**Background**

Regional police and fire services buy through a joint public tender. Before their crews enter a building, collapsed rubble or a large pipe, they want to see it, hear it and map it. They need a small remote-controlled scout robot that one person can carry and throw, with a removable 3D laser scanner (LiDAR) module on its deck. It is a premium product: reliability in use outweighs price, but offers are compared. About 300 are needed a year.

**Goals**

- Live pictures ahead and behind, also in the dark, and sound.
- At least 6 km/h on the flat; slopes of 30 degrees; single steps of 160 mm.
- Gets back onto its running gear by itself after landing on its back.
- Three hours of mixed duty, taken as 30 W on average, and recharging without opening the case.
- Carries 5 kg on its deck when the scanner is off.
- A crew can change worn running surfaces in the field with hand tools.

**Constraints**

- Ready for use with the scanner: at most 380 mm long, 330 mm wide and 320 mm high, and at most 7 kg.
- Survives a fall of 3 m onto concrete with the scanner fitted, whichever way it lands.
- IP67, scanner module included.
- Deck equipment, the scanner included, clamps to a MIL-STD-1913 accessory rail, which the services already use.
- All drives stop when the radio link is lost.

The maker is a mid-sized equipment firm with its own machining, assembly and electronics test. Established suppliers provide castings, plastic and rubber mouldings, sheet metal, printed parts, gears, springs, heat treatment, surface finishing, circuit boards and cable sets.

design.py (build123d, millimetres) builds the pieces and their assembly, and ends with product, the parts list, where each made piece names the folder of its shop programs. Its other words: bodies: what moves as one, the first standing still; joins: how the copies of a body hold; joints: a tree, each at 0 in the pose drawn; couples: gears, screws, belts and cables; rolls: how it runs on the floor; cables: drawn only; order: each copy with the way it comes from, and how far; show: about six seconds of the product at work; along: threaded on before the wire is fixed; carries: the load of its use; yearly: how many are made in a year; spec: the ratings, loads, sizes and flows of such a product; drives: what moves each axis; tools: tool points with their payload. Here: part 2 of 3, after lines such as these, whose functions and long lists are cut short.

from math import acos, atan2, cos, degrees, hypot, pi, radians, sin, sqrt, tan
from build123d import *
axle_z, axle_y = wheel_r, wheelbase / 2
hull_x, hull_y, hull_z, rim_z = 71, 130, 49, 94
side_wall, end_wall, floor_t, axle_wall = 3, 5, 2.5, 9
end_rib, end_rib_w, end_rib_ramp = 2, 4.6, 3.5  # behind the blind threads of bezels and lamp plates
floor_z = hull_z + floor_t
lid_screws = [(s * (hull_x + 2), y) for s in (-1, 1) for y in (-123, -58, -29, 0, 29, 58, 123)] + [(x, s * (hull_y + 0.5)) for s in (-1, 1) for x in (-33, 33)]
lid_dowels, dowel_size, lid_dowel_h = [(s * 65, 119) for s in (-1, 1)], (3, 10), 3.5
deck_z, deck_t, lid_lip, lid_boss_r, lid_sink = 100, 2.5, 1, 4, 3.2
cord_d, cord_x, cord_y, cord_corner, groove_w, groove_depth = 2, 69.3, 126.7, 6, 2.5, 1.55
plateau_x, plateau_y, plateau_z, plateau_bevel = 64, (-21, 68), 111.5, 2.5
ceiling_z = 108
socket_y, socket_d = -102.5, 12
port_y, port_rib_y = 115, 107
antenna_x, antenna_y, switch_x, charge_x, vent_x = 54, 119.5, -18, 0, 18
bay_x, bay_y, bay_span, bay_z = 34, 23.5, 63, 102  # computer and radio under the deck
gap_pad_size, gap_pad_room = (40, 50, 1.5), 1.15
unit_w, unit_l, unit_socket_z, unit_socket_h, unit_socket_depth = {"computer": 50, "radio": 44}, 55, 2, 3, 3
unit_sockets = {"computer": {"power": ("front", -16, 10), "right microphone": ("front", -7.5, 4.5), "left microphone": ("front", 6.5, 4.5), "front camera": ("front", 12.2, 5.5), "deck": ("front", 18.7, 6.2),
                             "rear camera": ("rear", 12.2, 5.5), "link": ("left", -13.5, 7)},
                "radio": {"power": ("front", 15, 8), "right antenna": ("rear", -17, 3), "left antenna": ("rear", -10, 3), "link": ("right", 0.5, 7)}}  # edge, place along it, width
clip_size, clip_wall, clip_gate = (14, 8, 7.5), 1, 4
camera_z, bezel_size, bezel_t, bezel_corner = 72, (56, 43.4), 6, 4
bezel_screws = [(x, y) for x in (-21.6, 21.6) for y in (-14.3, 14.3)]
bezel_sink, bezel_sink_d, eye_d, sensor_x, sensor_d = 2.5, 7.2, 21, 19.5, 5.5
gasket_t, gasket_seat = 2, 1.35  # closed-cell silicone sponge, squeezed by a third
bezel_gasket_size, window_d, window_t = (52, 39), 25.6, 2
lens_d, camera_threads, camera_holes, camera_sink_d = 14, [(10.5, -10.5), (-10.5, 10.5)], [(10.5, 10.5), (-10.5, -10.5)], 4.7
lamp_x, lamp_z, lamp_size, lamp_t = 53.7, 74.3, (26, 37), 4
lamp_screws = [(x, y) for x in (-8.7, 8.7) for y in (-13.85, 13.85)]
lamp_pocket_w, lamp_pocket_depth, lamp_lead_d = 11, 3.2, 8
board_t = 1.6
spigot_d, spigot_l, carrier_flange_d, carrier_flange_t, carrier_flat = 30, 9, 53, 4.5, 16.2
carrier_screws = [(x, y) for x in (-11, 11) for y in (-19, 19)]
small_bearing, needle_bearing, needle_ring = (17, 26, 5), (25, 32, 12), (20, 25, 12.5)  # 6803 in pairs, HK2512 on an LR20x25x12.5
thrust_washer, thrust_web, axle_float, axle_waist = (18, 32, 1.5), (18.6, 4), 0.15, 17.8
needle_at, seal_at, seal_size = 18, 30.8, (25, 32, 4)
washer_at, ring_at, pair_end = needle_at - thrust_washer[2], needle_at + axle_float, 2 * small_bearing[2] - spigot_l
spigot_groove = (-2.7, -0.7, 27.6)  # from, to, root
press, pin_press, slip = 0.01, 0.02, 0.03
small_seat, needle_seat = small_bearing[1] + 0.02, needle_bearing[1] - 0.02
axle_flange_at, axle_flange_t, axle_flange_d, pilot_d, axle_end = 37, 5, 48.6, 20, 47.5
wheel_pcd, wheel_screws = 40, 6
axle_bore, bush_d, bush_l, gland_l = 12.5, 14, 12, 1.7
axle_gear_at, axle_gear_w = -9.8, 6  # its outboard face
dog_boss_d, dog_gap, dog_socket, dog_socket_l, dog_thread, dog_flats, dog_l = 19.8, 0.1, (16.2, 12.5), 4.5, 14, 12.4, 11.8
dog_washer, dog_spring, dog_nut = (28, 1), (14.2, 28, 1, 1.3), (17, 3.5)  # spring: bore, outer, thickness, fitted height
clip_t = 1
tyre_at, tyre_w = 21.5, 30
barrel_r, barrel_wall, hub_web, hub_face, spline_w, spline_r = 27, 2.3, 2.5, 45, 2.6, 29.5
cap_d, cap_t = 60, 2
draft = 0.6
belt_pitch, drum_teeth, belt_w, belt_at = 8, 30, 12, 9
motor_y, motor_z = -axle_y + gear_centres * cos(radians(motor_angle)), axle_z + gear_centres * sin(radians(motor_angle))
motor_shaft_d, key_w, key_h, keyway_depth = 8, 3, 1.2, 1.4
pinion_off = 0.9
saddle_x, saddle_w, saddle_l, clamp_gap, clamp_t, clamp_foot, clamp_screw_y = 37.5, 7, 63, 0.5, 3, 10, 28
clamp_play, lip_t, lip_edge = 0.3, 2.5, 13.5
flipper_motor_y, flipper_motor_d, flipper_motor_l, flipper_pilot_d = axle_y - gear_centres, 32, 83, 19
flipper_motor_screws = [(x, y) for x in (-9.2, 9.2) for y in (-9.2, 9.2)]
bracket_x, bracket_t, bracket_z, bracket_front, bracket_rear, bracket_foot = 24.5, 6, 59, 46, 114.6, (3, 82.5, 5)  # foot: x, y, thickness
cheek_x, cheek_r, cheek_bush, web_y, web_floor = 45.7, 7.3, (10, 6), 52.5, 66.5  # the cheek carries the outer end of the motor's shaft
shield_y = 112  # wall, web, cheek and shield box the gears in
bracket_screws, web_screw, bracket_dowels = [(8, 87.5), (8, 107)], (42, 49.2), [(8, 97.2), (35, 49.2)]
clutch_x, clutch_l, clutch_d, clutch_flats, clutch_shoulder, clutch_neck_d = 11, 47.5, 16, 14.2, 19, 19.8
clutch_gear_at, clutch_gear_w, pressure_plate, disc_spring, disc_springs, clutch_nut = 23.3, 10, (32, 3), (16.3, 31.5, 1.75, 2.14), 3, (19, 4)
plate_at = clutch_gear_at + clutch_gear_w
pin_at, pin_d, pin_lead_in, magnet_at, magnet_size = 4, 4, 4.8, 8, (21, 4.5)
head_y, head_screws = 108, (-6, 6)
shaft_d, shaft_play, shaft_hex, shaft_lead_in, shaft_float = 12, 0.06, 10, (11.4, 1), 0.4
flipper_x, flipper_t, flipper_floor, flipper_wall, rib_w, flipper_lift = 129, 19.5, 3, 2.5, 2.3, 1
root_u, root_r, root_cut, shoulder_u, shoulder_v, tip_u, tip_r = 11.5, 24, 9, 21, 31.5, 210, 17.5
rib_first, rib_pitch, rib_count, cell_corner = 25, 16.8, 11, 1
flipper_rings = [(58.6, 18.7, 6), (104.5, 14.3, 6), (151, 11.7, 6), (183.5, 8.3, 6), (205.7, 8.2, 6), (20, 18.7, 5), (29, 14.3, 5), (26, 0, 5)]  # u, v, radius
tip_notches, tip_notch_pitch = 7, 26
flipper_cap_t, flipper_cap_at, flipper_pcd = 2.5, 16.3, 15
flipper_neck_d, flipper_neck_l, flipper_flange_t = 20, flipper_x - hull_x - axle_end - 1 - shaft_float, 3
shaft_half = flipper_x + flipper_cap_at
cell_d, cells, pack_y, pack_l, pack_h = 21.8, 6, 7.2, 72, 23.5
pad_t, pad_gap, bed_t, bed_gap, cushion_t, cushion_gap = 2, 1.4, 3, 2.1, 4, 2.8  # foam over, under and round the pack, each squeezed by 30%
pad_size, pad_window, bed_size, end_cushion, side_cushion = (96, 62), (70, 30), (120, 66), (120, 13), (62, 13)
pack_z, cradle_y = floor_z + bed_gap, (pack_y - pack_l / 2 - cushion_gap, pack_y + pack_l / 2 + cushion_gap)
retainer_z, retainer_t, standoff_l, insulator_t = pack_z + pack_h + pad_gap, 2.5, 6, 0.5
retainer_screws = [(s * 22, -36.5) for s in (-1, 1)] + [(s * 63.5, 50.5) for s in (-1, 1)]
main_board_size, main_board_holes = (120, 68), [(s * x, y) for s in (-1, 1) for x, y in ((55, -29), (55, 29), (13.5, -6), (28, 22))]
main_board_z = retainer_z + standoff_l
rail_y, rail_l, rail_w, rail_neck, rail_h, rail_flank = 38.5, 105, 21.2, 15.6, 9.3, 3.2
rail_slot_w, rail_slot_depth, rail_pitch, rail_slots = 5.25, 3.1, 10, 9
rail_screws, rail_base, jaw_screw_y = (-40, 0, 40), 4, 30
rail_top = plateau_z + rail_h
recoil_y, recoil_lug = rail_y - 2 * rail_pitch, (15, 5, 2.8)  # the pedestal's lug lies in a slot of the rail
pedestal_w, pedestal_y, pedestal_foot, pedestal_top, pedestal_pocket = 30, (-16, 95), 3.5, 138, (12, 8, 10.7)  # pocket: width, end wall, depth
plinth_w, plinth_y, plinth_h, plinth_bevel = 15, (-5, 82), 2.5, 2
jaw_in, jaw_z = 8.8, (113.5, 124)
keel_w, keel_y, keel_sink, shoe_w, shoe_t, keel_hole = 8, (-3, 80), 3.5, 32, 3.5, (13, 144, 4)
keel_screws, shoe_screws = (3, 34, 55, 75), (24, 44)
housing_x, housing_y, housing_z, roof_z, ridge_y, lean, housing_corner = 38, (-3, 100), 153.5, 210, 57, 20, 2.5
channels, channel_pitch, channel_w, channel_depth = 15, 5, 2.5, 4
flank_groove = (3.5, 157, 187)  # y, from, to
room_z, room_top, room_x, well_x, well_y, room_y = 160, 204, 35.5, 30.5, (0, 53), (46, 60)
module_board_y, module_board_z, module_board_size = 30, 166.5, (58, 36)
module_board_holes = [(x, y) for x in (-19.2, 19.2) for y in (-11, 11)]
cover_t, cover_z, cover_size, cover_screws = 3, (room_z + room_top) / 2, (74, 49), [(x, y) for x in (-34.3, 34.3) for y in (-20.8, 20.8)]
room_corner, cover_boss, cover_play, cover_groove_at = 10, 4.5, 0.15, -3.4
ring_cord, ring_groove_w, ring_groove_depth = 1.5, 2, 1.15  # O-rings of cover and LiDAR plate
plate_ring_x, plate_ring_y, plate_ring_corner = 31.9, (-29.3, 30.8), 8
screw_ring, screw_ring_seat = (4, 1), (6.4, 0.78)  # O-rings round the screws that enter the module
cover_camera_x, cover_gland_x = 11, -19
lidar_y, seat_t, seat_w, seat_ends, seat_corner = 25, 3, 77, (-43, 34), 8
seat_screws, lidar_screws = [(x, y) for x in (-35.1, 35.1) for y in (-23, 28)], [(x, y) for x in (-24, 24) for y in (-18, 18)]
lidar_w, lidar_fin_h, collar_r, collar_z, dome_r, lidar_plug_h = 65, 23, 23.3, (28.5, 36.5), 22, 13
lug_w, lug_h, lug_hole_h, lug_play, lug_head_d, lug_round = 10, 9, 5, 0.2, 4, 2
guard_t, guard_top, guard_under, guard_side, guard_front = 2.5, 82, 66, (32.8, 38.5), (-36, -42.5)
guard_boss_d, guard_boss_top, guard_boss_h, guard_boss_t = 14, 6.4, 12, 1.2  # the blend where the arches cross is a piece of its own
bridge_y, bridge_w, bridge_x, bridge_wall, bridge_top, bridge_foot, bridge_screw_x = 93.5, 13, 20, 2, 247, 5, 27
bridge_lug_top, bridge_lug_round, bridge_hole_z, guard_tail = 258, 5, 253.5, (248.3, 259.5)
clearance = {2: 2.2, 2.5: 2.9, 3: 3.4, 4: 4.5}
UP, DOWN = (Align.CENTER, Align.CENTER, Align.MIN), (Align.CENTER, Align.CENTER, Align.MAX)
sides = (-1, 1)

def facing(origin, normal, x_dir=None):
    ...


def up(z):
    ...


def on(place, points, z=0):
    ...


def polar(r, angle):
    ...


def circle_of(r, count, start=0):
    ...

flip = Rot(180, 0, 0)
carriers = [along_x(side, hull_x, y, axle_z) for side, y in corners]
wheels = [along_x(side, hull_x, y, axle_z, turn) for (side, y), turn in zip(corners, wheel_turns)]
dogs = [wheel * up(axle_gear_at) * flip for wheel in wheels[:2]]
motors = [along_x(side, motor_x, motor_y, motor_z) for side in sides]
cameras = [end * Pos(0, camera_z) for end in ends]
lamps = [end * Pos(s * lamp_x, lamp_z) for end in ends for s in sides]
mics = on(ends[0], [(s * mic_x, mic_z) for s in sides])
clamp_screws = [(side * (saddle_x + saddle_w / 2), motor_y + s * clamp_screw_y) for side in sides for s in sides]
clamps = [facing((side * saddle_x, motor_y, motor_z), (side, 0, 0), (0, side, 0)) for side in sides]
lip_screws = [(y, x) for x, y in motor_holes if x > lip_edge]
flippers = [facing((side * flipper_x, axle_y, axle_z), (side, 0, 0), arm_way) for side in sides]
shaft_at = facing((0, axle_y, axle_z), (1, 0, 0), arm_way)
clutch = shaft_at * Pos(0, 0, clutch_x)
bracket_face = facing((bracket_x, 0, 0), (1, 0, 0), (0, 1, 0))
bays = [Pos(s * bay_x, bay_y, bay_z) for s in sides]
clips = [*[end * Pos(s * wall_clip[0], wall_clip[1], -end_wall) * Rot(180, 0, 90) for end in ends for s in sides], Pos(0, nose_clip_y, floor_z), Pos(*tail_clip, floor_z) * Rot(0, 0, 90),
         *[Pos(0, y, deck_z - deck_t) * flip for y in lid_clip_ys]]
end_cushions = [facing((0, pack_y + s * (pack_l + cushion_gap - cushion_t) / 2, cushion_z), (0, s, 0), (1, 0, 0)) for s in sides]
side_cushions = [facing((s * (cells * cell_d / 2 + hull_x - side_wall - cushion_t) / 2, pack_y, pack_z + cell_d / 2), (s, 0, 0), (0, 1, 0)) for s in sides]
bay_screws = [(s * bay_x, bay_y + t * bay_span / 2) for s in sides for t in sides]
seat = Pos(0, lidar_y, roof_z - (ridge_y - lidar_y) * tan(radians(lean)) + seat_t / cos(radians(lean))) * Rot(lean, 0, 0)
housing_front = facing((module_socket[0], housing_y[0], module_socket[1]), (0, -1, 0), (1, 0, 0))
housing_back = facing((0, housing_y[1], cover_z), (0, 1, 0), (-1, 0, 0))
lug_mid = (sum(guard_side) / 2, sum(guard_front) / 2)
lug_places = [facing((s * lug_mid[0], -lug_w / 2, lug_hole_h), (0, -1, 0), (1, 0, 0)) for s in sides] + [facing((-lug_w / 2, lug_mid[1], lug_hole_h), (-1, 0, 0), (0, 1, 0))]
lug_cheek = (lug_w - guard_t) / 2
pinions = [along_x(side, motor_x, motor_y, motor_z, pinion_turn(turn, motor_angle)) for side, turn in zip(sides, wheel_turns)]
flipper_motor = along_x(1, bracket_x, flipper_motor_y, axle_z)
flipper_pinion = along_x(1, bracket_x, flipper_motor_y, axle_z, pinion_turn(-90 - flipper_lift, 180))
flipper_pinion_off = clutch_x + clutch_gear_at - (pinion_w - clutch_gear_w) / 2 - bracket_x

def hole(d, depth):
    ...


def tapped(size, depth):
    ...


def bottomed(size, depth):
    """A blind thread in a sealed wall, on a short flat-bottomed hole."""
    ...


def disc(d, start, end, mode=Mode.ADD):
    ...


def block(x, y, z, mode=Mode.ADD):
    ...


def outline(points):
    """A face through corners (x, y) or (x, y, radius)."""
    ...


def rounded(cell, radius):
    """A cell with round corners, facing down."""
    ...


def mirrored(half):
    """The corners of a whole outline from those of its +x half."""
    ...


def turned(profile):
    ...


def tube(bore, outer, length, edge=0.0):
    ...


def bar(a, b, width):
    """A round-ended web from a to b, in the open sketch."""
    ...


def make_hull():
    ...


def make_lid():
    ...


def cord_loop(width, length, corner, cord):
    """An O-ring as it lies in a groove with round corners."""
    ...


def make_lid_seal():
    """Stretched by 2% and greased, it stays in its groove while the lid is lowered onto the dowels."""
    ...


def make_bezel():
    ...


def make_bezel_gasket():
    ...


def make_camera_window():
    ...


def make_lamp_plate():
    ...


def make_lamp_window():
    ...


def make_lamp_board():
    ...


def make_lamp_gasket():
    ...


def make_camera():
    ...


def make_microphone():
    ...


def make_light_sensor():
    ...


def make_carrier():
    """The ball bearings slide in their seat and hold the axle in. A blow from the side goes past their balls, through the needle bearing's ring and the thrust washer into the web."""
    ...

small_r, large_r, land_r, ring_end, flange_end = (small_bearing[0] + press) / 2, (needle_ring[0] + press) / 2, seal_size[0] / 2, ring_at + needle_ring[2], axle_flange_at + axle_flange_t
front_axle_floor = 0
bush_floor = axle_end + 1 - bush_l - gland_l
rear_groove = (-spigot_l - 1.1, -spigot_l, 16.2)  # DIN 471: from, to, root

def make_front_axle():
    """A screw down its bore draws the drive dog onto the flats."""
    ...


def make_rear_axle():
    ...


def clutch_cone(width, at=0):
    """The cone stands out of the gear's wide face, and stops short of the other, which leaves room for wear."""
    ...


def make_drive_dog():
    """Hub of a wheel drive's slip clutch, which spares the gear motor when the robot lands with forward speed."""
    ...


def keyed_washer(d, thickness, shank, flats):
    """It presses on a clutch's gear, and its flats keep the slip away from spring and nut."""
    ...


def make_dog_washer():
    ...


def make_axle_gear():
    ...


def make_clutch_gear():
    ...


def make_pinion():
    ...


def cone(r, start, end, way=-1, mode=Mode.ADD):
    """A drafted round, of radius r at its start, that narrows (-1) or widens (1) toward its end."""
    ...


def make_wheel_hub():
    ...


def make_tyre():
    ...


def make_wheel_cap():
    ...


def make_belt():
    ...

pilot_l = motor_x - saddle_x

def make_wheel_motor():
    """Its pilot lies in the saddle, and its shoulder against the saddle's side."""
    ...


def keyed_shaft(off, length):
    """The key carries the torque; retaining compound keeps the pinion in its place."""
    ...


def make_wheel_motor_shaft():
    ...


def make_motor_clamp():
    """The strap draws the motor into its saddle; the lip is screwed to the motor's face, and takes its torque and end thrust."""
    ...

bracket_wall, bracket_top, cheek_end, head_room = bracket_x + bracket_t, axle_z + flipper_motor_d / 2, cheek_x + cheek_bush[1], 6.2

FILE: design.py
def make_flipper_motor():
    """Gearhead, outer-rotor motor and brake: 48 mN m x 190 x 2 give 12.4 N m at the flippers, at an efficiency of 0.68."""
    with BuildPart() as motor:
        r = flipper_motor_d / 2
        add(turned([(0, -flipper_motor_l), (r - 2, -flipper_motor_l), (r - 1, 1 - flipper_motor_l), (r - 1, -71), (r - 0.5, -71), (r - 0.5, -43), (r, -43), (r, 0), (flipper_pilot_d / 2 - 0.02, 0), (flipper_pilot_d / 2 - 0.02, 3), (0, 3)]))
        with Locations((0, 0, 3)):
            hole(motor_shaft_d + 0.06, 15)
        with Locations(flipper_motor_screws):
            hole(3, 6)
    return motor.part


def make_flipper_motor_shaft():
    return keyed_shaft(flipper_pinion_off, cheek_end - bracket_x)


def make_flipper_bracket():
    cheek = [(flipper_motor_y + 2.5, bracket_z), (flipper_motor_y + 11.3, axle_z + 15, cheek_r), (web_y, axle_z + 1.5, 5.2)]
    with BuildPart() as bracket:
        block((bracket_x, bracket_wall), (bracket_front, bracket_rear), (bracket_z, bracket_top))
        block((bracket_foot[0], bracket_x), (bracket_foot[1], shield_y), (bracket_z, bracket_z + bracket_foot[2]))
        block((bracket_wall, cheek_end), (shield_y, bracket_rear), (bracket_z, bracket_top))
        extrude(Plane(bracket_face) * outline([(bracket_front, bracket_z), *cheek, (web_y, bracket_top), (bracket_front, bracket_top)]), amount=cheek_end - bracket_x)
        extrude(up(web_floor) * outline([(bracket_wall, web_y, 3.2), (cheek_x, web_y, 3.2), (cheek_x, axle_y), (bracket_wall, axle_y)]), amount=bracket_top - web_floor, mode=Mode.SUBTRACT)
        with Locations(bracket_face * Pos(flipper_motor_y, axle_z, bracket_t)):
            hole(flipper_pilot_d, bracket_t)
            disc(cheek_bush[0], 0, cheek_end - bracket_wall, Mode.SUBTRACT)
            with Locations(flipper_motor_screws):
                hole(clearance[3], bracket_t)
                disc(head_room, 0, cheek_end - bracket_wall, Mode.SUBTRACT)
        with Locations(bracket_face * Pos(axle_y, axle_z, bracket_t)):  # the bearing floats here; the flipper hubs locate the shaft
            hole(small_seat, bracket_t)
        with Locations(on(bracket_face, [(head_y, axle_z + z) for z in head_screws], bracket_t)):
            hole(2.5, bracket_t)
        with Locations([p * flip for p in on(Pos(), bracket_screws + [web_screw], bracket_z)]):
            hole(clearance[3], bracket_top - bracket_z)
        with Locations([p * flip for p in on(Pos(), bracket_dowels, bracket_z)]):
            hole(dowel_size[0] + slip, bracket_foot[2] + 1)
    return bracket.part


def make_cheek_bush():
    return tube(motor_shaft_d, cheek_bush[0] + 0.04, cheek_bush[1])


clutch_seat = clutch_cone(clutch_gear_w, clutch_gear_at)
clutch_neck = [(small_r - 0.4, 0), (small_r, 0.4), (small_r, clutch_shoulder), (clutch_neck_d / 2, clutch_shoulder), (clutch_neck_d / 2, clutch_shoulder + 1), (clutch_seat[0][0], clutch_seat[0][1] - 0.6)]
clutch_barrel = [*clutch_seat, (clutch_d / 2 - 0.02, clutch_seat[1][1]), (clutch_d / 2 - 0.02, clutch_l - 0.7), (clutch_d / 2 - 0.72, clutch_l)]
clutch_bore = [(shaft_d / 2 + 0.4, clutch_l), (shaft_d / 2, clutch_l - 0.4), (shaft_d / 2, 0.4), (shaft_d / 2 + 0.4, 0)]


def make_clutch_hub():
    with BuildPart() as hub:
        add(turned(clutch_neck + clutch_barrel + clutch_bore))
        for s in sides:
            block((s * clutch_flats / 2, s * clutch_d), (-clutch_d, clutch_d), (clutch_seat[1][1], clutch_l), Mode.SUBTRACT)
        with Locations(facing((0, clutch_d, pin_at), (0, 1, 0))):
            hole(pin_d + slip, 2 * clutch_d)
    return hub.part


def make_pressure_plate():
    return keyed_washer(*pressure_plate, clutch_d, clutch_flats)


def make_disc_spring(bore, outer, thickness, height):
    """As it sits, squeezed."""
    return turned([(bore / 2, height - thickness), (outer / 2, 0), (outer / 2, thickness), (bore / 2, height)])


def make_thin_nut(d, flats, height):
    with BuildPart() as nut:
        with BuildSketch():
            RegularPolygon(flats / 2, 6, major_radius=False)
            Circle(d / 2, mode=Mode.SUBTRACT)
        extrude(amount=height)
    return nut.part


def make_encoder_ring():
    return tube(small_bearing[0] + 0.05, *magnet_size)


def make_encoder_head():
    with BuildPart() as head:
        block((-4.5, 4), (-9.5, 9.5), (-6, 0))
        with Locations([(0, y) for y in head_screws]):
            hole(clearance[2.5], 6)
    return head.part


hex_at, shaft_thread = flipper_x - flipper_neck_l - shaft_float, 9
shaft_half_profile = [((shaft_d - shaft_play) / 2, hex_at - shaft_lead_in[1]), (shaft_lead_in[0] / 2, hex_at), (shaft_lead_in[0] / 2, shaft_half)]
shaft_profile = [(r, -z) for r, z in shaft_half_profile[::-1]] + shaft_half_profile


def make_flipper_shaft():
    """From quenched and tempered bar. O-rings and bushes go on from its ends, over the hexagons and up a cone, and never meet the pin hole."""
    with BuildPart() as shaft:
        add(turned([(0, -shaft_half)] + shaft_profile + [(0, shaft_half)]))
        with BuildSketch(Plane.XY.offset(hex_at), Plane.XY.offset(-shaft_half)):
            Circle(shaft_d)
            RegularPolygon((shaft_hex - shaft_play) / 2, 6, major_radius=False, mode=Mode.SUBTRACT)
        extrude(amount=shaft_half - hex_at, mode=Mode.SUBTRACT)
        with Locations(Pos(0, 0, shaft_half), flip * Pos(0, 0, shaft_half)):
            tapped(4, shaft_thread)
        with Locations(facing((0, shaft_d / 2, clutch_x + pin_at), (0, 1, 0))):
            CounterSinkHole((pin_d + slip) / 2, pin_lead_in / 2, shaft_d, 90)
    return shaft.part


def make_shaft_bush():
    return turned([(shaft_d / 2, 1), (shaft_d / 2, 1 - bush_l), (bush_d / 2 + 0.03, 1 - bush_l), (bush_d / 2 + 0.03, 0), (10, 0), (10, 1)])


# ================================================================ flippers
def root_outline(inset, blend):
    """The D shape of a flipper's root."""
    with BuildSketch() as root:
        with Locations((root_u, 0)):
            Circle(root_r - inset)
        with Locations((root_cut - max(inset - flipper_wall, 0), 0)):
            Rectangle(2 * root_r, 2 * root_r, align=(Align.MIN, Align.CENTER), mode=Mode.SUBTRACT)
        fillet([v for v in root.vertices() if abs(v.Y) > 1], blend)
    return root.sketch


def arm_outline():
    start, taper = polar(root_r, 118), atan2(shoulder_v - tip_r, tip_u - shoulder_u)
    tip = (tip_u + tip_r * sin(taper), tip_r * cos(taper))
    with BuildSketch() as arm:
        with BuildLine():
            ThreePointArc((root_u + start[0], start[1]), (root_u - root_r, 0), (root_u + start[0], -start[1]))
            Polyline((root_u + start[0], -start[1]), (root_cut, -root_r - 0.3), (shoulder_u, -shoulder_v), (tip[0], -tip[1]))
            ThreePointArc((tip[0], -tip[1]), (tip_u + tip_r, 0), tip)
            Polyline(tip, (shoulder_u, shoulder_v), (root_cut, root_r + 0.3), (root_u + start[0], start[1]))
        make_face()
    return arm.sketch


def flipper_pockets():
    rib_u = [rib_first + k * rib_pitch for k in range(rib_count)]
    rings = sorted({(u, s * v, r) for u, v, r in flipper_rings for s in sides})
    with BuildSketch() as ribs:
        for u in rib_u:
            bar((u, -shoulder_v), (u, shoulder_v), rib_w)
        for a, b in ((root_cut, 26), (rib_u[6], rib_u[7]), (rib_u[8], rib_u[9])):
            bar((a, 0), (b, 0), rib_w)
        bar((tip_u, -8.2), (tip_u, 8.2), rib_w)
        for s in sides:
            bar((root_cut, s * 16.8), (rib_u[6], s * 12.4), rib_w)
            bar((rib_u[7], s * 11.7), (rib_u[8], s * 11.7), rib_w)
            bar((rib_u[9], s * 8.3), (tip_u + tip_r, s * 8.2), rib_w)
        for u, v, r in rings:
            with Locations((u, v)):
                Circle(r)
            if u > rib_u[5]:
                bar((u, v), (u, 3 * v), rib_w)
    with BuildSketch() as cells:
        add(arm_outline())
        offset(amount=-flipper_wall, kind=Kind.INTERSECTION)
        with Locations((root_cut + flipper_wall, 0)):
            Rectangle(2 * root_r, 4 * root_r, align=(Align.MAX, Align.CENTER), mode=Mode.SUBTRACT)
        add(ribs.sketch, mode=Mode.SUBTRACT)
    return [rounded(cell, cell_corner) for cell in cells.faces() if cell.area > 15], rings


def flipper_outside():
    with BuildPart() as arm:
        extrude(Pos(0, 0, flipper_t) * -arm_outline().face(), amount=flipper_t, taper=draft)
        with Locations([(tip_u + x, y) for x, y in (polar(tip_r + 0.5, tip_notch_pitch * (k - tip_notches // 2)) for k in range(tip_notches))]):
            cone(1.5, 0, flipper_t, mode=Mode.SUBTRACT)
    return arm.part


def make_flipper():
    depth, (cells, rings) = flipper_t - flipper_floor, flipper_pockets()
    with BuildPart() as arm:
        add(flipper_outside())
        extrude([up(flipper_t) * cell for cell in cells], amount=depth, taper=draft, mode=Mode.SUBTRACT)
        for u, v, r in rings:
            with Locations((u, v)):
                cone(r - rib_w, flipper_floor, flipper_t, 1, Mode.SUBTRACT)
        extrude(Pos(0, 0, flipper_cap_at) * -root_outline(flipper_wall, 2).face(), amount=flipper_cap_at, taper=draft, mode=Mode.SUBTRACT)
        block((-root_r, root_cut), (-shoulder_v, shoulder_v), (flipper_cap_at, flipper_t), Mode.SUBTRACT)
    return arm.part


flipper_cap_screws, flipper_cap_thread = circle_of(flipper_pcd / 2, 6, 30), 6.5


def make_flipper_hub():
    with BuildPart() as hub:
        disc(flipper_neck_d, -flipper_neck_l, -flipper_flange_t)
        with BuildSketch() as flange:
            add(root_outline(0.3, 3))
            Circle(flipper_neck_d / 2 + 2)
            fillet([v for v in flange.vertices() if abs(v.X - root_cut) < 1e-4 and abs(v.Y) < flipper_neck_d / 2], 5.2)
        extrude(amount=-flipper_flange_t)
        extrude(root_outline(flipper_wall + 0.25, 2), amount=flipper_cap_at)
        with BuildSketch():
            RegularPolygon(shaft_hex / 2, 6, major_radius=False)
        extrude(amount=flipper_t, both=True, mode=Mode.SUBTRACT)
        with Locations(on(Pos(), flipper_cap_screws, flipper_cap_at)):
            tapped(2.5, flipper_cap_thread)
    return hub.part


def make_flipper_cap():
    with BuildPart() as cap:
        with BuildSketch():
            add(root_outline(0, 2))
            with Locations((root_cut - 0.1, 0)):
                Rectangle(2, 2 * root_r, align=(Align.MIN, Align.CENTER), mode=Mode.SUBTRACT)
            Circle(clearance[4] / 2, mode=Mode.SUBTRACT)
            with Locations(flipper_cap_screws):
                Circle(2.7 / 2, mode=Mode.SUBTRACT)
        extrude(amount=flipper_cap_t)
    return cap.part


# ================================================================ battery and electronics
def make_battery():
    with BuildPart() as pack:
        with BuildSketch(Plane.XZ):
            with Locations((0, cell_d / 2)):
                with GridLocations(cell_d, 0, cells, 1):
                    Circle(cell_d / 2)
                Rectangle((cells - 1) * cell_d, 8)
                Rectangle((cells - 1) * cell_d, pack_h - cell_d / 2, align=(Align.CENTER, Align.MIN))
        extrude(amount=pack_l / 2, both=True)
    return pack.part


def make_battery_pad():
    with BuildPart() as pad:
        with BuildSketch():
            RectangleRounded(*pad_size, 5)
            RectangleRounded(*pad_window, 8, mode=Mode.SUBTRACT)
        extrude(amount=pad_t)
    return pad.part


def foam_strip(size, thickness):
    with BuildPart() as strip:
        with BuildSketch():
            RectangleRounded(*size, 3)
        extrude(amount=thickness)
    return strip.part


def make_battery_bed():
    return foam_strip(bed_size, bed_t)


def make_end_cushion():
    return foam_strip(end_cushion, cushion_t)


def make_side_cushion():
    return foam_strip(side_cushion, cushion_t)


def make_battery_retainer():
    (front_x, front_y), (rear_x, rear_y) = retainer_screws[1], retainer_screws[3]
    front, rear, waist, board_x = pack_y - pack_l / 2, pack_y + pack_l / 2, pad_size[0] / 2, main_board_size[0] / 2 + 2
    with BuildPart() as retainer:
        with BuildSketch():
            add(outline(mirrored([(front_x - 5, front, 1), (front_x - 5, front_y - 4, 3), (front_x + 5, front_y - 4, 3), (front_x + 5, front, 1), (board_x, front, 4), (board_x, front + 13, 3),
                                  (waist, front + 20, 5), (waist, rear - 24, 5), (rear_x + 4, rear - 10, 5), (rear_x + 4, rear_y + 4, 3), (rear_x - 4, rear_y + 4, 3), (rear_x - 4, rear, 1)])))
            with Locations((0, pack_y)):
                with Locations(main_board_holes):
                    Circle(2.1, mode=Mode.SUBTRACT)
            with Locations(retainer_screws):
                Circle(clearance[3] / 2, mode=Mode.SUBTRACT)
        extrude(amount=retainer_t)
    return retainer.part


def bare_board(size, holes, d, thickness=board_t):
    with BuildPart() as board:
        with BuildSketch():
            RectangleRounded(*size, 3)
            with Locations(holes):
                Circle(d / 2, mode=Mode.SUBTRACT)
        extrude(amount=thickness)
    return board.part


def make_main_board():
    return bare_board(main_board_size, main_board_holes, 3.2)


def make_board_insulator():
    """It lies on the retainer, under the main board's pins."""
    return bare_board(main_board_size, main_board_holes, 4.8, insulator_t)


def make_module_board():
    return bare_board(module_board_size, module_board_holes, 2.7)


def unit_socket(unit, name):
    """The mouth of a socket of the computer or the radio."""
    edge, along, _ = unit_sockets[unit][name]
    x, y = {"front": (0, -1), "rear": (0, 1), "right": (-1, 0), "left": (1, 0)}[edge]
    return facing((x * unit_w[unit] / 2 if x else along, y * unit_l / 2 if y else along, unit_socket_z), (x, y, 0), (0, 0, 1))


def cased_module(unit):
    with BuildPart() as case:
        with BuildSketch(Plane.XY.offset(-2)):
            RectangleRounded(unit_w[unit], unit_l, 3)
        extrude(amount=ceiling_z - gap_pad_room - bay_z + 2)
        for name, (_, _, width) in unit_sockets[unit].items():
            with Locations(unit_socket(unit, name)):
                Box(unit_socket_h, width, unit_socket_depth, align=DOWN, mode=Mode.SUBTRACT)
        with BuildSketch():
            SlotCenterToCenter(bay_span, 8, rotation=90)
            with Locations([(0, s * bay_span / 2) for s in sides]):
                Circle(clearance[2.5] / 2, mode=Mode.SUBTRACT)
        extrude(amount=-2)
    return case.part


def make_computer():
    return cased_module("computer")


def make_radio():
    return cased_module("radio")


def make_gap_pad():
    with BuildPart() as pad:
        Box(*gap_pad_size)
    return pad.part


def make_loom_clip():
    (length, width, height), wall = clip_size, clip_wall
    with BuildPart() as clip:
        Box(length, width, wall, align=UP)
        with BuildSketch(Plane.XZ):
            with Locations((0, height / 2)):
                Rectangle(length - wall, height)
                RectangleRounded(length - 3 * wall, height - 2 * wall, 0.5, mode=Mode.SUBTRACT)
        extrude(amount=clip_gate / 2, both=True)
    return clip.part


def panel_part(thread, length, head, height):
    with BuildPart() as part:
        add(turned([(0, -length), (thread / 2, -length), (thread / 2, 0), (head / 2, 0), (head / 2, height - 0.8), (head / 2 - 0.8, height), (0, height)]))
    return part.part


def make_antenna():
    return panel_part(8, 9, 22, 3)


def make_power_button():
    with BuildPart() as button:
        add(panel_part(12, 13, 14, 2))
        disc(9, 1.6, 2, Mode.SUBTRACT)
    return button.part


def make_charge_socket():
    return panel_part(8, 12, 13, 16)


def make_vent():
    return panel_part(6, 7, 10, 3)


socket_h, socket_flats, plug_nose = 9.5, 17, (10, 8)


def make_socket():
    with BuildPart() as socket:
        add(turned([(0, -9), (socket_d / 2, -9), (socket_d / 2, 0), (9.5, 0), (9.5, 1.5), (8.5, 2.5), (7.5, 2.5), (7.5, 4.5), (8, 5), (8, 6.5), (7.5, 7), (8, 7.5), (8, socket_h), (0, socket_h)]))
        disc(plug_nose[0], socket_h - plug_nose[1], socket_h, Mode.SUBTRACT)
        for s in sides:
            block((-socket_flats, socket_flats), (s * socket_flats / 2, s * socket_flats), (0, socket_h), Mode.SUBTRACT)
    return socket.part


def plug(barrel, ribs, taper):
    with BuildPart() as body:
        add(turned([(0, 0.5 - plug_nose[1]), (plug_nose[0] / 2, 0.5 - plug_nose[1]), (plug_nose[0] / 2, 0), (6.3, 0), (6.3, barrel), (3.4, barrel + taper), (0, barrel + taper)]))
        for k in range(ribs):
            with Locations((0, 0, 5 + 2.4 * k)):
                add(tube(11.4, 14, 1), mode=Mode.SUBTRACT)
    return body.part


deck_plug, module_plug, lidar_plug = (11.5, 0, 17), (19, 5, 17), (22, 0, 14)


def make_deck_plug():
    return plug(*deck_plug)


def make_module_plug():
    return plug(*module_plug)


def make_lidar_plug():
    return plug(*lidar_plug)


# ================================================================ rail and clamp
rail_rise = (rail_w - rail_neck) / 2
rail_section = mirrored([(rail_neck / 2, 0), (rail_neck / 2, rail_flank), (rail_w / 2, rail_flank + rail_rise), (rail_w / 2, rail_h - rail_rise), (rail_neck / 2, rail_h)])
rail_slot_ys = [rail_pitch * (k - rail_slots // 2) for k in range(rail_slots)]
jaw_screw_z = rail_top - rail_slot_depth / 2
jaw_groove = [(jaw_in, plateau_z + rail_flank + jaw_in - rail_neck / 2), (rail_w / 2 + 0.3, plateau_z + rail_flank + rail_rise + 0.3), (rail_w / 2 + 0.3, rail_top + 0.1), (jaw_in, rail_top + 0.4 + rail_w / 2 - jaw_in)]


def make_rail():
    with BuildPart() as rail:  # MIL-STD-1913 accessory rail
        extrude(Plane.XZ * outline(rail_section), amount=rail_l / 2, both=True)
        with Locations([(0, y, rail_h) for y in rail_slot_ys]):
            Box(rail_w + 2, rail_slot_w, rail_slot_depth, align=DOWN, mode=Mode.SUBTRACT)
        with Locations([(0, y, rail_h) for y in rail_screws]):
            hole(clearance[4], rail_h)
            hole(7.6, rail_h - rail_base)
    return rail.part


def make_rail_jaw():
    with BuildPart() as jaw:
        extrude(Plane.XZ * outline([(jaw_in, jaw_z[0]), (pedestal_w / 2, jaw_z[0]), (pedestal_w / 2, jaw_z[1]), (jaw_in, jaw_z[1])] + jaw_groove[::-1]), amount=rail_l / 2, both=True)
        for y, d in ((-jaw_screw_y, 3), (jaw_screw_y, clearance[3])):
            with Locations(facing((pedestal_w / 2, y, jaw_screw_z), (1, 0, 0))):
                hole(d, pedestal_w / 2)
    return jaw.part


pedestal_pockets = [(pedestal_y[0] + pedestal_pocket[1], recoil_y - recoil_lug[1]), (recoil_y + recoil_lug[1], pedestal_y[1] - pedestal_pocket[1])]


def make_pedestal():
    mid, length, body_z = sum(pedestal_y) / 2, pedestal_y[1] - pedestal_y[0], rail_top + pedestal_foot
    with BuildPart() as pedestal:
        with BuildSketch(Plane.XY.offset(body_z)):
            with Locations((0, mid)):
                RectangleRounded(pedestal_w, length, 2)
        extrude(amount=pedestal_top - body_z)
        extrude(Plane.XZ.offset(-mid) * outline(mirrored([(rail_w / 2, rail_top), (rail_w / 2, rail_top + 0.4), (rail_w / 2 - pedestal_foot + 0.4, body_z)])), amount=length / 2, both=True)
        with BuildSketch(Plane.XY.offset(pedestal_top)):
            with Locations((0, sum(plinth_y) / 2)):
                RectangleRounded(plinth_w, plinth_y[1] - plinth_y[0], 3)
        extrude(amount=plinth_h)
        chamfer(pedestal.edges().group_by(Axis.Z)[-1], plinth_bevel)
        block((-keel_w / 2 - 0.05, keel_w / 2 + 0.05), pedestal_y, (pedestal_top - keel_sink, pedestal_top + plinth_h), Mode.SUBTRACT)
        with Locations((0, recoil_y, rail_top)):
            Box(*recoil_lug, align=DOWN)
        for front, rear in pedestal_pockets:
            extrude(up(rail_top) * outline(mirrored([(pedestal_pocket[0] / 2, front, 4.5), (pedestal_pocket[0] / 2, rear, 4.5)])), amount=pedestal_pocket[2], mode=Mode.SUBTRACT)
        with Locations([(0, y, pedestal_top) for y in keel_screws]):
            hole(clearance[4], pedestal_top - rail_top)
    return pedestal.part


keel_thread, shoe_thread = 8.2, 7


def make_shoe():
    with BuildPart() as shoe:
        block((-keel_w / 2, keel_w / 2), keel_y, (pedestal_top - keel_sink, housing_z))
        block((-shoe_w / 2, shoe_w / 2), keel_y, (housing_z - shoe_t, housing_z))
        with Locations(facing((keel_w / 2, *keel_hole[:2]), (1, 0, 0))):
            hole(keel_hole[2], keel_w)
        with Locations([Pos(0, y, pedestal_top - keel_sink) * flip for y in keel_screws]):
            tapped(4, keel_thread)
        with Locations([(0, y, housing_z) for y in shoe_screws]):
            tapped(4, shoe_thread)
    return shoe.part


# ================================================================ LiDAR module
channel_xs = [channel_pitch * (k - channels // 2) for k in range(channels)]
seat_thread, cover_thread, module_board_thread, bridge_thread, camera_thread, seat_sink, bridge_sink = 5.5, 6, 5.3, 4.3, 4.7, 1, 2.6


def make_module_housing():
    front, rear = housing_y
    with BuildPart() as housing:
        extrude(Pos(0, 0, housing_z) * outline(mirrored([(housing_x - housing_corner, front), (housing_x, front + housing_corner), (housing_x, rear)])), amount=roof_z - housing_z)
        split(bisect_by=Plane(seat).offset(-seat_t), keep=Keep.BOTTOM)
        with Locations([(x, (front + rear) / 2, housing_z) for x in channel_xs]):
            Box(channel_w, rear - front, channel_depth, align=UP, mode=Mode.SUBTRACT)
        with BuildSketch(*[Plane((s * housing_x, flank_groove[0], sum(flank_groove[1:]) / 2), (0, 0, 1), (s, 0, 0)) for s in sides]):
            SlotOverall(flank_groove[2] - flank_groove[1], 2)
        extrude(amount=-0.5, mode=Mode.SUBTRACT)

        # inside
        with BuildSketch(Plane.XY.offset(room_z)):
            with Locations((0, sum(well_y) / 2)):
                RectangleRounded(2 * well_x, well_y[1] - well_y[0], 6.5)
        extrude(amount=roof_z - room_z, mode=Mode.SUBTRACT)
        for half, y, z in ((room_x, room_y[1], room_z), (well_x, room_y[0], module_board_z)):
            with BuildSketch(Plane.XZ.offset(-y)):
                with Locations((0, (z + room_top) / 2)):
                    RectangleRounded(2 * half, room_top - z, room_corner)
            extrude(amount=y - rear, mode=Mode.SUBTRACT)
        chamfer(housing.faces().filter_by(Axis.Y).sort_by(Axis.Y)[-1].inner_wires()[0].edges(), 0.4)
        with Locations(on(Pos(0, module_board_y, room_z), module_board_holes)):
            Cylinder(3, module_board_z - room_z, align=UP)
        with Locations(on(Pos(0, module_board_y, module_board_z), module_board_holes)):
            tapped(2.5, module_board_thread)
        with Locations([(0, y, room_z) for y in shoe_screws]):
            hole(clearance[4], room_z - housing_z)
            hole(*screw_ring_seat)
        with Locations(on(seat, seat_screws, -seat_t)):
            tapped(2.5, seat_thread)
        with Locations(on(housing_back, cover_screws)):
            tapped(2.5, cover_thread)
        with Locations([(s * bridge_screw_x, bridge_y, roof_z) for s in sides]):
            bottomed(2.5, bridge_thread)
        with Locations(housing_front):
            hole(socket_d, well_y[0] - front + 1)
    return housing.part


def room_outline(inset):
    return 2 * (room_x - inset), room_top - room_z - 2 * inset, room_corner - inset


def make_module_cover():
    with BuildPart() as cover:
        with BuildSketch():
            RectangleRounded(*cover_size, 2)
        extrude(amount=cover_t)
        with BuildSketch():
            RectangleRounded(*room_outline(cover_play))
        extrude(amount=-cover_boss)
        with BuildSketch(Plane.XY.offset(cover_groove_at)):
            RectangleRounded(*room_outline(0))
            RectangleRounded(*room_outline(ring_groove_depth), mode=Mode.SUBTRACT)
        extrude(amount=ring_groove_w, mode=Mode.SUBTRACT)
        with Locations((0, 0, cover_t)):
            with Locations(cover_screws):
                hole(clearance[2.5], cover_t)
            with Locations((cover_gland_x, 0)):
                hole(12, cover_t + cover_boss)
            with Locations((cover_camera_x, 0)):
                hole(window_d + 0.4, window_t)
                hole(lens_d + 0.3, cover_t + cover_boss)
        with Locations([p * flip for p in on(Pos(cover_camera_x, 0), camera_holes, -cover_boss)]):
            bottomed(2, camera_thread)
    return cover.part


def make_cover_seal():
    return cord_loop(*room_outline(ring_groove_depth / 2), ring_cord)


def plate_ring_outline(outset):
    return 2 * (plate_ring_x + outset), plate_ring_y[1] - plate_ring_y[0] + 2 * outset, plate_ring_corner + outset


def make_plate_seal():
    return cord_loop(*plate_ring_outline(0), ring_cord)


def make_gland():
    return turned([(3, -8), (6, -8), (6, 0), (8.3, 0), (8.3, 3.5), (6, 3.5), (6, 5.5), (8.3, 5.5), (8.3, 17), (6, 22), (3, 22)])


def make_lidar_plate():
    """Each guard screw passes the near cheek of its lug, and clamps the arch to the far one."""
    cheeks = [(-lug_w / 2, -guard_t / 2 - lug_play), (guard_t / 2, lug_w / 2)]
    with BuildPart() as plate:
        extrude(outline(mirrored([(seat_w / 2, seat_ends[0], seat_corner), (seat_w / 2, seat_ends[1], 1)])), amount=-seat_t)
        for start, end in cheeks:
            for plane, (a, b) in ((Plane.XZ.offset(-end), guard_side), (Plane.XZ.offset(-end), [-x for x in guard_side]), (Plane.YZ.offset(start), guard_front)):
                extrude(plane * outline([(a, 0), (b, 0), (b, lug_h, lug_round), (a, lug_h, lug_round)]), amount=end - start)
        with BuildSketch(Plane.XY.offset(-seat_t)):
            with Locations((0, sum(plate_ring_y) / 2)):
                RectangleRounded(*plate_ring_outline(ring_groove_w / 2))
                RectangleRounded(*plate_ring_outline(-ring_groove_w / 2), mode=Mode.SUBTRACT)
        extrude(amount=ring_groove_depth, mode=Mode.SUBTRACT)
        with Locations(lug_places):
            hole(lug_head_d, lug_cheek)
            hole(2, lug_w)
        with Locations(seat_screws):
            hole(2.7, seat_t)
            hole(5, seat_sink)
        with Locations(lidar_screws):
            hole(clearance[3], seat_t)
            hole(*screw_ring_seat)
    return plate.part


def make_lidar():
    w = lidar_w / 2
    with BuildPart() as lidar:
        extrude(Plane.XZ * outline(mirrored([(w, 0), (w, lidar_fin_h, 5), (collar_r - 4, collar_z[0] - 3)])), amount=w, both=True)
        fillet([edge for edge in lidar.edges() if abs(edge.center().Y) > w - 1e-4 and edge.center().Z > 1], 2.5)
        with BuildPart(mode=Mode.SUBTRACT):  # between the fins
            with BuildSketch(Plane.YZ):
                with Locations((0, 2 + collar_z[0] / 2)):
                    with GridLocations(8, 0, 7, 1):
                        SlotOverall(collar_z[0], 4.4, rotation=90)
            extrude(amount=w, both=True)
            disc(2 * collar_r + 2, 0, collar_z[1], Mode.SUBTRACT)
            Box(26, lidar_w, collar_z[1], align=UP, mode=Mode.SUBTRACT)
        add(turned([(0, 20), (collar_r + 1, 20), (collar_r + 1, collar_z[0] - 1), (collar_r - 0.8, collar_z[0]), (collar_r, collar_z[0] + 1), (collar_r, collar_z[1] - 0.8), (collar_r - 0.8, collar_z[1]), (0, collar_z[1])]))
        with BuildSketch(Plane.XY.offset(collar_z[0] + 1.5)):
            with PolarLocations(collar_r, 48):
                Rectangle(0.6, 1.2)
        extrude(amount=collar_z[1] - collar_z[0] - 3, mode=Mode.SUBTRACT)
        with Locations(on(Pos(), lidar_screws)):
            Cylinder(3, 7, align=UP)
            Cylinder(1.5, 5, align=UP, mode=Mode.SUBTRACT)
        with Locations(facing((0, w, lidar_plug_h), (0, 1, 0))):
            hole(*plug_nose)
    return lidar.part


def make_lidar_dome():
    with BuildPart() as dome:
        Sphere(dome_r)
        split(bisect_by=Plane.XY)
    return dome.part


def in_seat(y, z):
    """A point of the mid-plane, along and above the LiDAR plate."""
    point = (seat.inverse() * Pos(0, y, z)).position
    return point.Y, point.Z


def guard_arch(corners, holes, notch):
    with BuildPart() as arch:
        with BuildSketch():
            add(outline(corners))
            with Locations(holes):
                Circle(1.25, mode=Mode.SUBTRACT)
            with Locations((0, (guard_top + guard_under) / 2 + notch * 4.85)):
                Rectangle(guard_t + 0.3, 10, mode=Mode.SUBTRACT)
            with Locations((0, guard_under)):
                Rectangle(guard_boss_d + 0.4, 2 * guard_boss_t, mode=Mode.SUBTRACT)
        extrude(amount=guard_t)
    return arch.part


def make_cross_arch():
    half = [(guard_side[0], guard_under, 28), (guard_side[0], 0.2), (guard_side[1], 0.2), (guard_side[1], guard_top, 22)]
    return guard_arch(mirrored(half), [(s * lug_mid[0], lug_hole_h) for s in sides], 1)


def make_long_arch():
    rear = bridge_y + bridge_w / 2
    corners = [(guard_front[1], 0.2), (guard_front[0], 0.2), (guard_front[0], guard_under, 26), (32, guard_under, 22), (*in_seat(43, guard_tail[0]), 1.5), in_seat(rear - 1, guard_tail[0]),
               (*in_seat(rear - 1, guard_tail[1]), 3), (*in_seat(51, guard_tail[1] + 0.5), 12), (41, guard_top, 18), (guard_front[1], guard_top, 24)]
    return guard_arch(corners, [(lug_mid[1], lug_hole_h), in_seat(bridge_y, bridge_hole_z)], -1)


guard_boss_profile = [(guard_boss_top / 2, guard_boss_h), (guard_boss_d / 2, guard_boss_t), (guard_boss_d / 2, 0)]
guard_slot = guard_t + 0.2


def make_guard_boss():
    with BuildPart() as boss:
        add(turned([(0, guard_boss_h), *guard_boss_profile, (0, 0)]))
        with BuildSketch(Plane.XY.offset(guard_boss_t)):
            Rectangle(guard_slot, 2 * guard_boss_d)
            Rectangle(2 * guard_boss_d, guard_slot)
        extrude(amount=guard_boss_h, mode=Mode.SUBTRACT)
    return boss.part

def make_bridge():
    top, foot, inner = bridge_top - roof_z, bridge_foot, bridge_x - bridge_wall
    lug_x, lug_top = lug_w / 2, bridge_lug_top - roof_z
    half = [(inner - 5.2, top - bridge_wall, 3), (inner, top - bridge_wall - 5.2, 3), (inner, 0), (housing_x, 0), (housing_x, foot), (bridge_x, foot, 2.1),
            (bridge_x, top - 6), (bridge_x - 6, top), (lug_x, top, 2.1), (lug_x, lug_top)]
    with BuildPart() as bridge:
        extrude(outline(mirrored(half)), amount=bridge_w)
        fillet(bridge.edges().filter_by(Axis.X).group_by(Axis.Y)[-1], bridge_lug_round)
        block((-guard_t / 2 - lug_play, guard_t / 2), (top, lug_top), (0, bridge_w), Mode.SUBTRACT)
        with Locations(facing((-lug_x, bridge_hole_z - roof_z, bridge_w / 2), (-1, 0, 0))):
            hole(lug_head_d, lug_cheek)
            hole(2, 2 * lug_x)
        with Locations([facing((s * bridge_screw_x, foot, bridge_w / 2), (0, 1, 0)) for s in sides]):
            hole(clearance[2.5], foot)
            hole(5, bridge_sink)
    return bridge.part


# ================================================================ standard parts
def screw(d, length, head, key, head_end):
    with BuildPart() as body:
        add(turned([(0, -length), (d / 2, -length), *head, (0, head_end)]))
        with BuildSketch(Plane.XY.offset(head_end)):
            RegularPolygon(key / 2, 6, major_radius=False)
        extrude(amount=-0.45 * d, mode=Mode.SUBTRACT)
    return body.part


def make_cap_screw(d, length):
    r, key = {2: (1.9, 1.5), 2.5: (2.25, 2), 3: (2.75, 2.5), 4: (3.5, 3)}[d]
    return screw(d, length, [(d / 2, 0), (r, 0), (r, d)], key, d)


def make_button_screw(d, length):
    r, h, key = {2.5: (2.35, 1.4, 1.5), 3: (2.85, 1.65, 2), 4: (3.8, 2.2, 2.5)}[d]
    return screw(d, length, [(d / 2, 0), (r, 0), (r, 0.15 * h), (0.8 * r, 0.6 * h), (0.45 * r, h)], key, h)


def make_sunk_screw(d, length):
    return screw(d, length, [(d / 2, -0.62 * d), (1.12 * d, 0)], 0.65 * d, 0)


def make_dowel(d, length):
    return turned([(0, 0), (0.4 * d, 0), (d / 2, 0.1 * d), (d / 2, length - 0.1 * d), (0.4 * d, length), (0, length)])


def make_inner_ring(bore, outer, width):
    return tube(bore, bore + 0.32 * (outer - bore), width)


def make_outer_ring(bore, outer, width):
    return tube(bore + 0.32 * (outer - bore) + 0.2, outer, width)


def make_needle_bearing():
    return tube(needle_bearing[0] + 0.04, *needle_bearing[1:], 0.5)


def make_thrust_washer():
    return tube(thrust_washer[0] + 0.1, thrust_washer[1] - 0.15, thrust_washer[2])


def make_o_ring(bore, cord):
    with BuildPart() as ring:
        Torus((bore + cord) / 2, cord / 2)
    return ring.part


def make_lip_seal():
    """Its lip points outward, so that water presses it shut."""
    r, R, h = seal_size[0] / 2, seal_size[1] / 2, seal_size[2]
    return turned([(R, h), (R, 0), (r + 0.3, 0), (r - 0.2, h - 1.5), (r + 0.6, h - 0.5), (r + 1.5, h - 0.5), (r + 1.5, 1.5), (R - 1.3, 1.5), (R - 1.3, h)])


def make_circlip(groove):
    with BuildPart() as clip:
        add(tube(groove, groove + 3.7, clip_t))
        block((0, groove), (-1, 1), (0, clip_t), Mode.SUBTRACT)
    return clip.part


def make_standoff():
    return tube(3, 4.2, standoff_l)


if __name__ == "__main__":
    tyre, hub, cap, carrier, belt = make_tyre(), make_wheel_hub(), make_wheel_cap(), make_carrier(), make_belt()
    front_axle, rear_axle, dog, axle_gear, pinion = make_front_axle(), make_rear_axle(), make_drive_dog(), make_axle_gear(), make_pinion()
    bezel, lamp_plate, camera, window, flipper = make_bezel(), make_lamp_plate(), make_camera(), make_camera_window(), make_flipper()
    cap_screws = {size: make_cap_screw(*size) for size in ((2, 6), (2, 12), (2.5, 6), (2.5, 10), (3, 10), (3, 16), (3, 30), (3, 40), (4, 10))}
    buttons = {size: make_button_screw(*size) for size in ((2.5, 6), (2.5, 8), (3, 6), (3, 8), (4, 10), (4, 12), (4, 20))}
    fronts, rears = wheels[:2], wheels[2:]
    cover_camera = housing_back * Pos(cover_camera_x, 0, -cover_boss)
    small_bearings = [p * up(k * small_bearing[2] - spigot_l) for p in carriers for k in range(2)] + [clutch * up(clutch_shoulder - small_bearing[2])]
    spring_stack = [clutch * up(plate_at + pressure_plate[1] + (k + k % 2) * disc_spring[3]) * Rot(180 * (k % 2), 0, 0) for k in range(disc_springs)]
    sealed_screws = [Pos(0, y, room_z) for y in shoe_screws] + on(seat, lidar_screws) + [p * up(front_axle_floor) for p in fronts]
    dowel = make_dowel(*dowel_size)
    jaws = [Pos(0, rail_y) * Rot(0, 0, turn) for turn in (180, 0)]
    deck_socket = Pos(0, socket_y, deck_z)
    lidar_port = seat * facing((0, lidar_w / 2, lidar_plug_h), (0, 1, 0))
    gland_at = housing_back * Pos(cover_gland_x, 0, cover_t)
    head_at = bracket_face * Pos(head_y, axle_z)

    def copies(shape, places):
        return [place * shape for place in places]

    assembly = Compound(children=[
        Pos() * make_hull(),  # Hull-1
        Pos() * make_lid(),  # Lid-1
        up(rim_z + groove_depth / 2) * make_lid_seal(),  # Lid seal-1
        *copies(cap_screws[3, 10], on(Pos(), lid_screws, deck_z - lid_sink)),  # Lid screw
        *copies(dowel, on(Pos(), lid_dowels, rim_z + lid_dowel_h - dowel_size[1])),  # Lid dowel
        *copies(make_loom_clip(), clips),  # Loom clip
        *copies(bezel, cameras),  # Bezel
        *copies(make_bezel_gasket(), [p * up((gasket_seat - gasket_t) / 2) for p in cameras]),  # Bezel gasket
        *copies(window, [p * up(gasket_seat) for p in cameras] + [cover_camera * up(cover_boss + cover_t - window_t)]),  # Camera window
        *copies(buttons[3, 8], [s for p in cameras for s in on(p, bezel_screws, bezel_t - bezel_sink)]),  # Bezel screw
        *copies(camera, [p * up(-end_wall) for p in cameras] + [cover_camera]),  # Camera
        *copies(make_sunk_screw(2, 8), [s for p in cameras for s in on(p, camera_threads, 2.24 - camera_sink_d / 2)]),  # Camera screw
        *copies(cap_screws[2, 12], [s * flip for s in on(cover_camera, camera_holes, -8)]),  # Module camera screw
        *copies(make_light_sensor(), [p * Pos(sensor_x, 0, -end_wall - end_rib) for p in cameras]),  # Light sensor
        *copies(make_microphone(), [p * up(-end_wall) for p in mics]),  # Microphone
        *copies(lamp_plate, lamps),  # Lamp plate
        *copies(make_lamp_gasket(), [p * up((gasket_seat - gasket_t) / 2) for p in lamps]),  # Lamp gasket
        *copies(make_lamp_window(), [p * up(gasket_seat) for p in lamps]),  # Lamp window
        *copies(make_lamp_board(), [p * up(-lamp_pocket_depth) for p in lamps]),  # Lamp board
        *copies(buttons[3, 8], [s for p in lamps for s in on(p, lamp_screws, lamp_t)]),  # Lamp screw
        *copies(carrier, carriers),  # Carrier
        *copies(make_o_ring(27.5, 1.5), [p * up(sum(spigot_groove[:2]) / 2) for p in carriers]),  # Carrier O-ring
        *copies(cap_screws[4, 10], [s for p in carriers for s in on(p, carrier_screws, carrier_flange_t)]),  # Carrier screw
        *copies(make_outer_ring(*small_bearing), small_bearings),  # Small outer ring
        *copies(make_inner_ring(*small_bearing), small_bearings),  # Small inner ring
        *copies(make_thrust_washer(), [p * up(washer_at) for p in carriers]),  # Thrust washer
        *copies(make_needle_bearing(), [p * up(needle_at) for p in carriers]),  # Needle bearing
        *copies(tube(*needle_ring, 0.3), [p * up(ring_at) for p in carriers]),  # Needle race
        *copies(make_lip_seal(), [p * up(seal_at) for p in carriers]),  # Lip seal
        *copies(front_axle, fronts),  # Front axle
        *copies(rear_axle, rears),  # Rear axle
        *copies(make_circlip(rear_groove[2]), [p * up(rear_groove[0] + 0.1) for p in rears]),  # Rear circlip
        *copies(dog, dogs),  # Drive dog
        *copies(axle_gear, dogs),  # Axle gear
        *copies(make_dog_washer(), [p * up(axle_gear_w) for p in dogs]),  # Dog washer
        *copies(make_disc_spring(*dog_spring), [p * up(axle_gear_w + dog_washer[1]) for p in dogs]),  # Dog spring
        *copies(make_thin_nut(dog_thread, *dog_nut), [p * up(axle_gear_w + dog_washer[1] + dog_spring[3]) for p in dogs]),  # Dog nut
        *copies(buttons[4, 20], [p * up(front_axle_floor) for p in fronts]),  # Dog screw
        *copies(hub, wheels),  # Wheel hub
        *copies(tyre, [p * up(tyre_at) for p in wheels]),  # Tyre
        *copies(cap, [p * up(hub_face) for p in wheels]),  # Wheel cap
        *copies(buttons[4, 10], [s for p in wheels for s in on(p, circle_of(wheel_pcd / 2, wheel_screws), hub_face + cap_t)]),  # Wheel screw
        *copies(belt, [facing((side * (hull_x + belt_at + belt_w / 2) - belt_w / 2, 0, axle_z), (1, 0, 0), (0, 1, 0)) for side in sides]),  # Belt
        *copies(make_wheel_motor(), motors),  # Wheel motor
        *copies(make_wheel_motor_shaft(), pinions),  # Wheel motor shaft
        *copies(pinion, [p * up(pinion_off) for p in pinions] + [flipper_pinion * up(flipper_pinion_off)]),  # Pinion
        *copies(make_motor_clamp(), clamps),  # Motor clamp
        *copies(buttons[3, 8], [s for p in clamps for s in on(p, lip_screws, pilot_l + lip_t)]),  # Wheel motor screw
        *copies(cap_screws[3, 16], on(Pos(), clamp_screws, motor_z + clamp_foot)),  # Clamp screw
        Pos() * make_flipper_bracket(),  # Flipper bracket-1
        *copies(cap_screws[3, 10], on(Pos(), bracket_screws, bracket_z + bracket_foot[2])),  # Bracket screw
        Pos(*web_screw, bracket_top) * cap_screws[3, 40],  # Web screw-1
        flipper_motor * up(cheek_x - bracket_x) * make_cheek_bush(),  # Cheek bush-1
        *copies(dowel, on(Pos(), bracket_dowels, bracket_z - 6)),  # Bracket dowel
        flipper_motor * make_flipper_motor(),  # Flipper motor-1
        flipper_pinion * make_flipper_motor_shaft(),  # Flipper motor shaft-1
        *copies(cap_screws[3, 10], on(flipper_motor, flipper_motor_screws, bracket_t)),  # Flipper motor screw
        clutch * make_clutch_hub(),  # Clutch hub-1
        clutch * up(clutch_gear_at) * make_clutch_gear(),  # Clutch gear-1
        clutch * up(plate_at) * make_pressure_plate(),  # Pressure plate-1
        *copies(make_disc_spring(*disc_spring), spring_stack),  # Disc spring
        clutch * up(plate_at + pressure_plate[1] + disc_springs * disc_spring[3]) * make_thin_nut(clutch_d, *clutch_nut),  # Clutch nut-1
        clutch * facing((0, 8, pin_at), (0, -1, 0)) * make_dowel(pin_d, 16),  # Cross pin-1
        clutch * up(magnet_at) * make_encoder_ring(),  # Encoder ring-1
        head_at * make_encoder_head(),  # Encoder head-1
        *copies(cap_screws[2.5, 10], [head_at * Pos(0, y, -6) * flip for y in head_screws]),  # Encoder screw
        shaft_at * make_flipper_shaft(),  # Flipper shaft-1
        *copies(make_shaft_bush(), [p * up(axle_end) for p in rears]),  # Shaft bush
        *copies(make_o_ring(12, 1.2), [p * up(bush_floor + gland_l / 2) for p in rears]),  # Shaft O-ring
        *copies(make_flipper_hub(), flippers),  # Flipper hub
        *copies(flipper, flippers),  # Flipper
        *copies(make_flipper_cap(), [p * up(flipper_cap_at) for p in flippers]),  # Flipper cap
        *copies(buttons[2.5, 8], [s for p in flippers for s in on(p, flipper_cap_screws, flipper_cap_at + flipper_cap_t)]),  # Flipper cap screw
        *copies(buttons[4, 10], [p * up(flipper_cap_at + flipper_cap_t) for p in flippers]),  # Flipper screw
        Pos(0, pack_y, pack_z) * make_battery(),  # Battery-1
        Pos(0, pack_y, floor_z + (bed_gap - bed_t) / 2) * make_battery_bed(),  # Battery bed-1
        *copies(make_end_cushion(), end_cushions),  # End cushion
        *copies(make_side_cushion(), side_cushions),  # Side cushion
        Pos(0, pack_y, retainer_z - (pad_gap + pad_t) / 2) * make_battery_pad(),  # Battery pad-1
        up(retainer_z) * make_battery_retainer(),  # Battery retainer-1
        *copies(buttons[3, 8], on(Pos(), retainer_screws, retainer_z + retainer_t)),  # Retainer screw
        *copies(make_standoff(), on(Pos(0, pack_y), main_board_holes, retainer_z)),  # Standoff
        Pos(0, pack_y, retainer_z + retainer_t) * make_board_insulator(),  # Board insulator-1
        Pos(0, pack_y, main_board_z) * make_main_board(),  # Main board-1
        *copies(buttons[3, 6], on(Pos(0, pack_y), main_board_holes, main_board_z + board_t)),  # Board screw
        bays[0] * make_computer(),  # Computer-1
        bays[1] * make_radio(),  # Radio-1
        *copies(make_gap_pad(), [p * up(ceiling_z - bay_z - gap_pad_room / 2) for p in bays]),  # Thermal pad
        *copies(buttons[2.5, 6], [p * flip for p in on(Pos(), bay_screws, bay_z - 2)]),  # Bay screw
        *copies(make_antenna(), [Pos(s * antenna_x, antenna_y, deck_z) for s in sides]),  # Antenna
        Pos(switch_x, port_y, deck_z) * make_power_button(),  # Power button-1
        Pos(charge_x, port_y, deck_z) * make_charge_socket(),  # Charge socket-1
        Pos(vent_x, port_y, deck_z) * make_vent(),  # Vent-1
        deck_socket * make_socket(),  # Deck socket-1
        deck_socket * up(socket_h) * make_deck_plug(),  # Deck plug-1
        Pos(0, rail_y, plateau_z) * make_rail(),  # Rail-1
        *copies(cap_screws[4, 10], [Pos(0, rail_y + y, plateau_z + rail_base) for y in rail_screws]),  # Rail screw
        *copies(make_rail_jaw(), jaws),  # Rail jaw
        *copies(cap_screws[3, 30], [p * facing((pedestal_w / 2, jaw_screw_y, jaw_screw_z), (1, 0, 0)) for p in jaws]),  # Jaw screw
        Pos() * make_pedestal(),  # Pedestal-1
        *copies(cap_screws[4, 10], [Pos(0, y, rail_top + pedestal_pocket[2]) * flip for y in keel_screws]),  # Keel screw
        Pos() * make_shoe(),  # Shoe-1
        *copies(buttons[4, 12], [Pos(0, y, room_z) for y in shoe_screws]),  # Shoe screw
        *copies(make_o_ring(*screw_ring), [p * up(-screw_ring_seat[1] / 2) for p in sealed_screws]),  # Screw O-ring
        Pos() * make_module_housing(),  # Module housing-1
        housing_front * make_socket(),  # Module socket-1
        housing_front * up(socket_h) * make_module_plug(),  # Module plug-1
        Pos(0, module_board_y, module_board_z) * make_module_board(),  # Module board-1
        *copies(buttons[2.5, 6], on(Pos(0, module_board_y), module_board_holes, module_board_z + board_t)),  # Module board screw
        housing_back * make_module_cover(),  # Module cover-1
        housing_back * up(cover_groove_at + ring_groove_w / 2) * make_cover_seal(),  # Cover seal-1
        *copies(buttons[2.5, 8], on(housing_back, cover_screws, cover_t)),  # Cover screw
        gland_at * make_gland(),  # Cable gland-1
        seat * make_lidar_plate(),  # Lidar plate-1
        seat * Pos(0, sum(plate_ring_y) / 2, ring_groove_depth / 2 - seat_t) * make_plate_seal(),  # Plate seal-1
        *copies(buttons[2.5, 6], on(seat, seat_screws, -seat_sink)),  # Plate screw
        seat * make_lidar(),  # Lidar-1
        seat * up(collar_z[1]) * make_lidar_dome(),  # Lidar dome-1
        *copies(buttons[3, 6], [p * flip for p in on(seat, lidar_screws, -seat_t)]),  # Lidar screw
        lidar_port * make_lidar_plug(),  # Lidar plug-1
        seat * facing((0, guard_t / 2, 0), (0, -1, 0), (1, 0, 0)) * make_cross_arch(),  # Cross arch-1
        seat * facing((-guard_t / 2, 0, 0), (1, 0, 0), (0, 1, 0)) * make_long_arch(),  # Long arch-1
        seat * up(guard_under) * make_guard_boss(),  # Guard boss-1
        *copies(cap_screws[2, 6], [p * up(-lug_cheek) for p in [seat * p for p in lug_places] + [facing((-lug_w / 2, bridge_y, bridge_hole_z), (-1, 0, 0))]]),  # Guard screw
        facing((0, bridge_y + bridge_w / 2, roof_z), (0, -1, 0), (1, 0, 0)) * make_bridge(),  # Bridge-1
        *copies(cap_screws[2.5, 6], [Pos(s * bridge_screw_x, bridge_y, roof_z + bridge_foot - bridge_sink) for s in sides]),  # Bridge screw
    ])


# ================================================================ the product
def named(piece, *numbers):
    return [f"{piece}-{k}" for k in numbers]


def batch(piece, size, k=1):
    """The k-th run of that many copies."""
    return named(piece, *range(size * (k - 1) + 1, size * k + 1))


def way(place, sign=1):
    return [round(sign * v, 4) for v in Plane(place).z_dir]


def point(place, x=0, y=0, z=0):
    return [round(v, 2) for v in (place * Pos(x, y, z)).position]


def put(names, direction, travel):
    return {"put": [names] if isinstance(names, str) else names, "from": list(direction), "travel": travel}


def made(name, material, finish, **more):
    return {name: {"folder": name.lower().replace(" ", "_"), "material": material, "finish": finish, **more}}
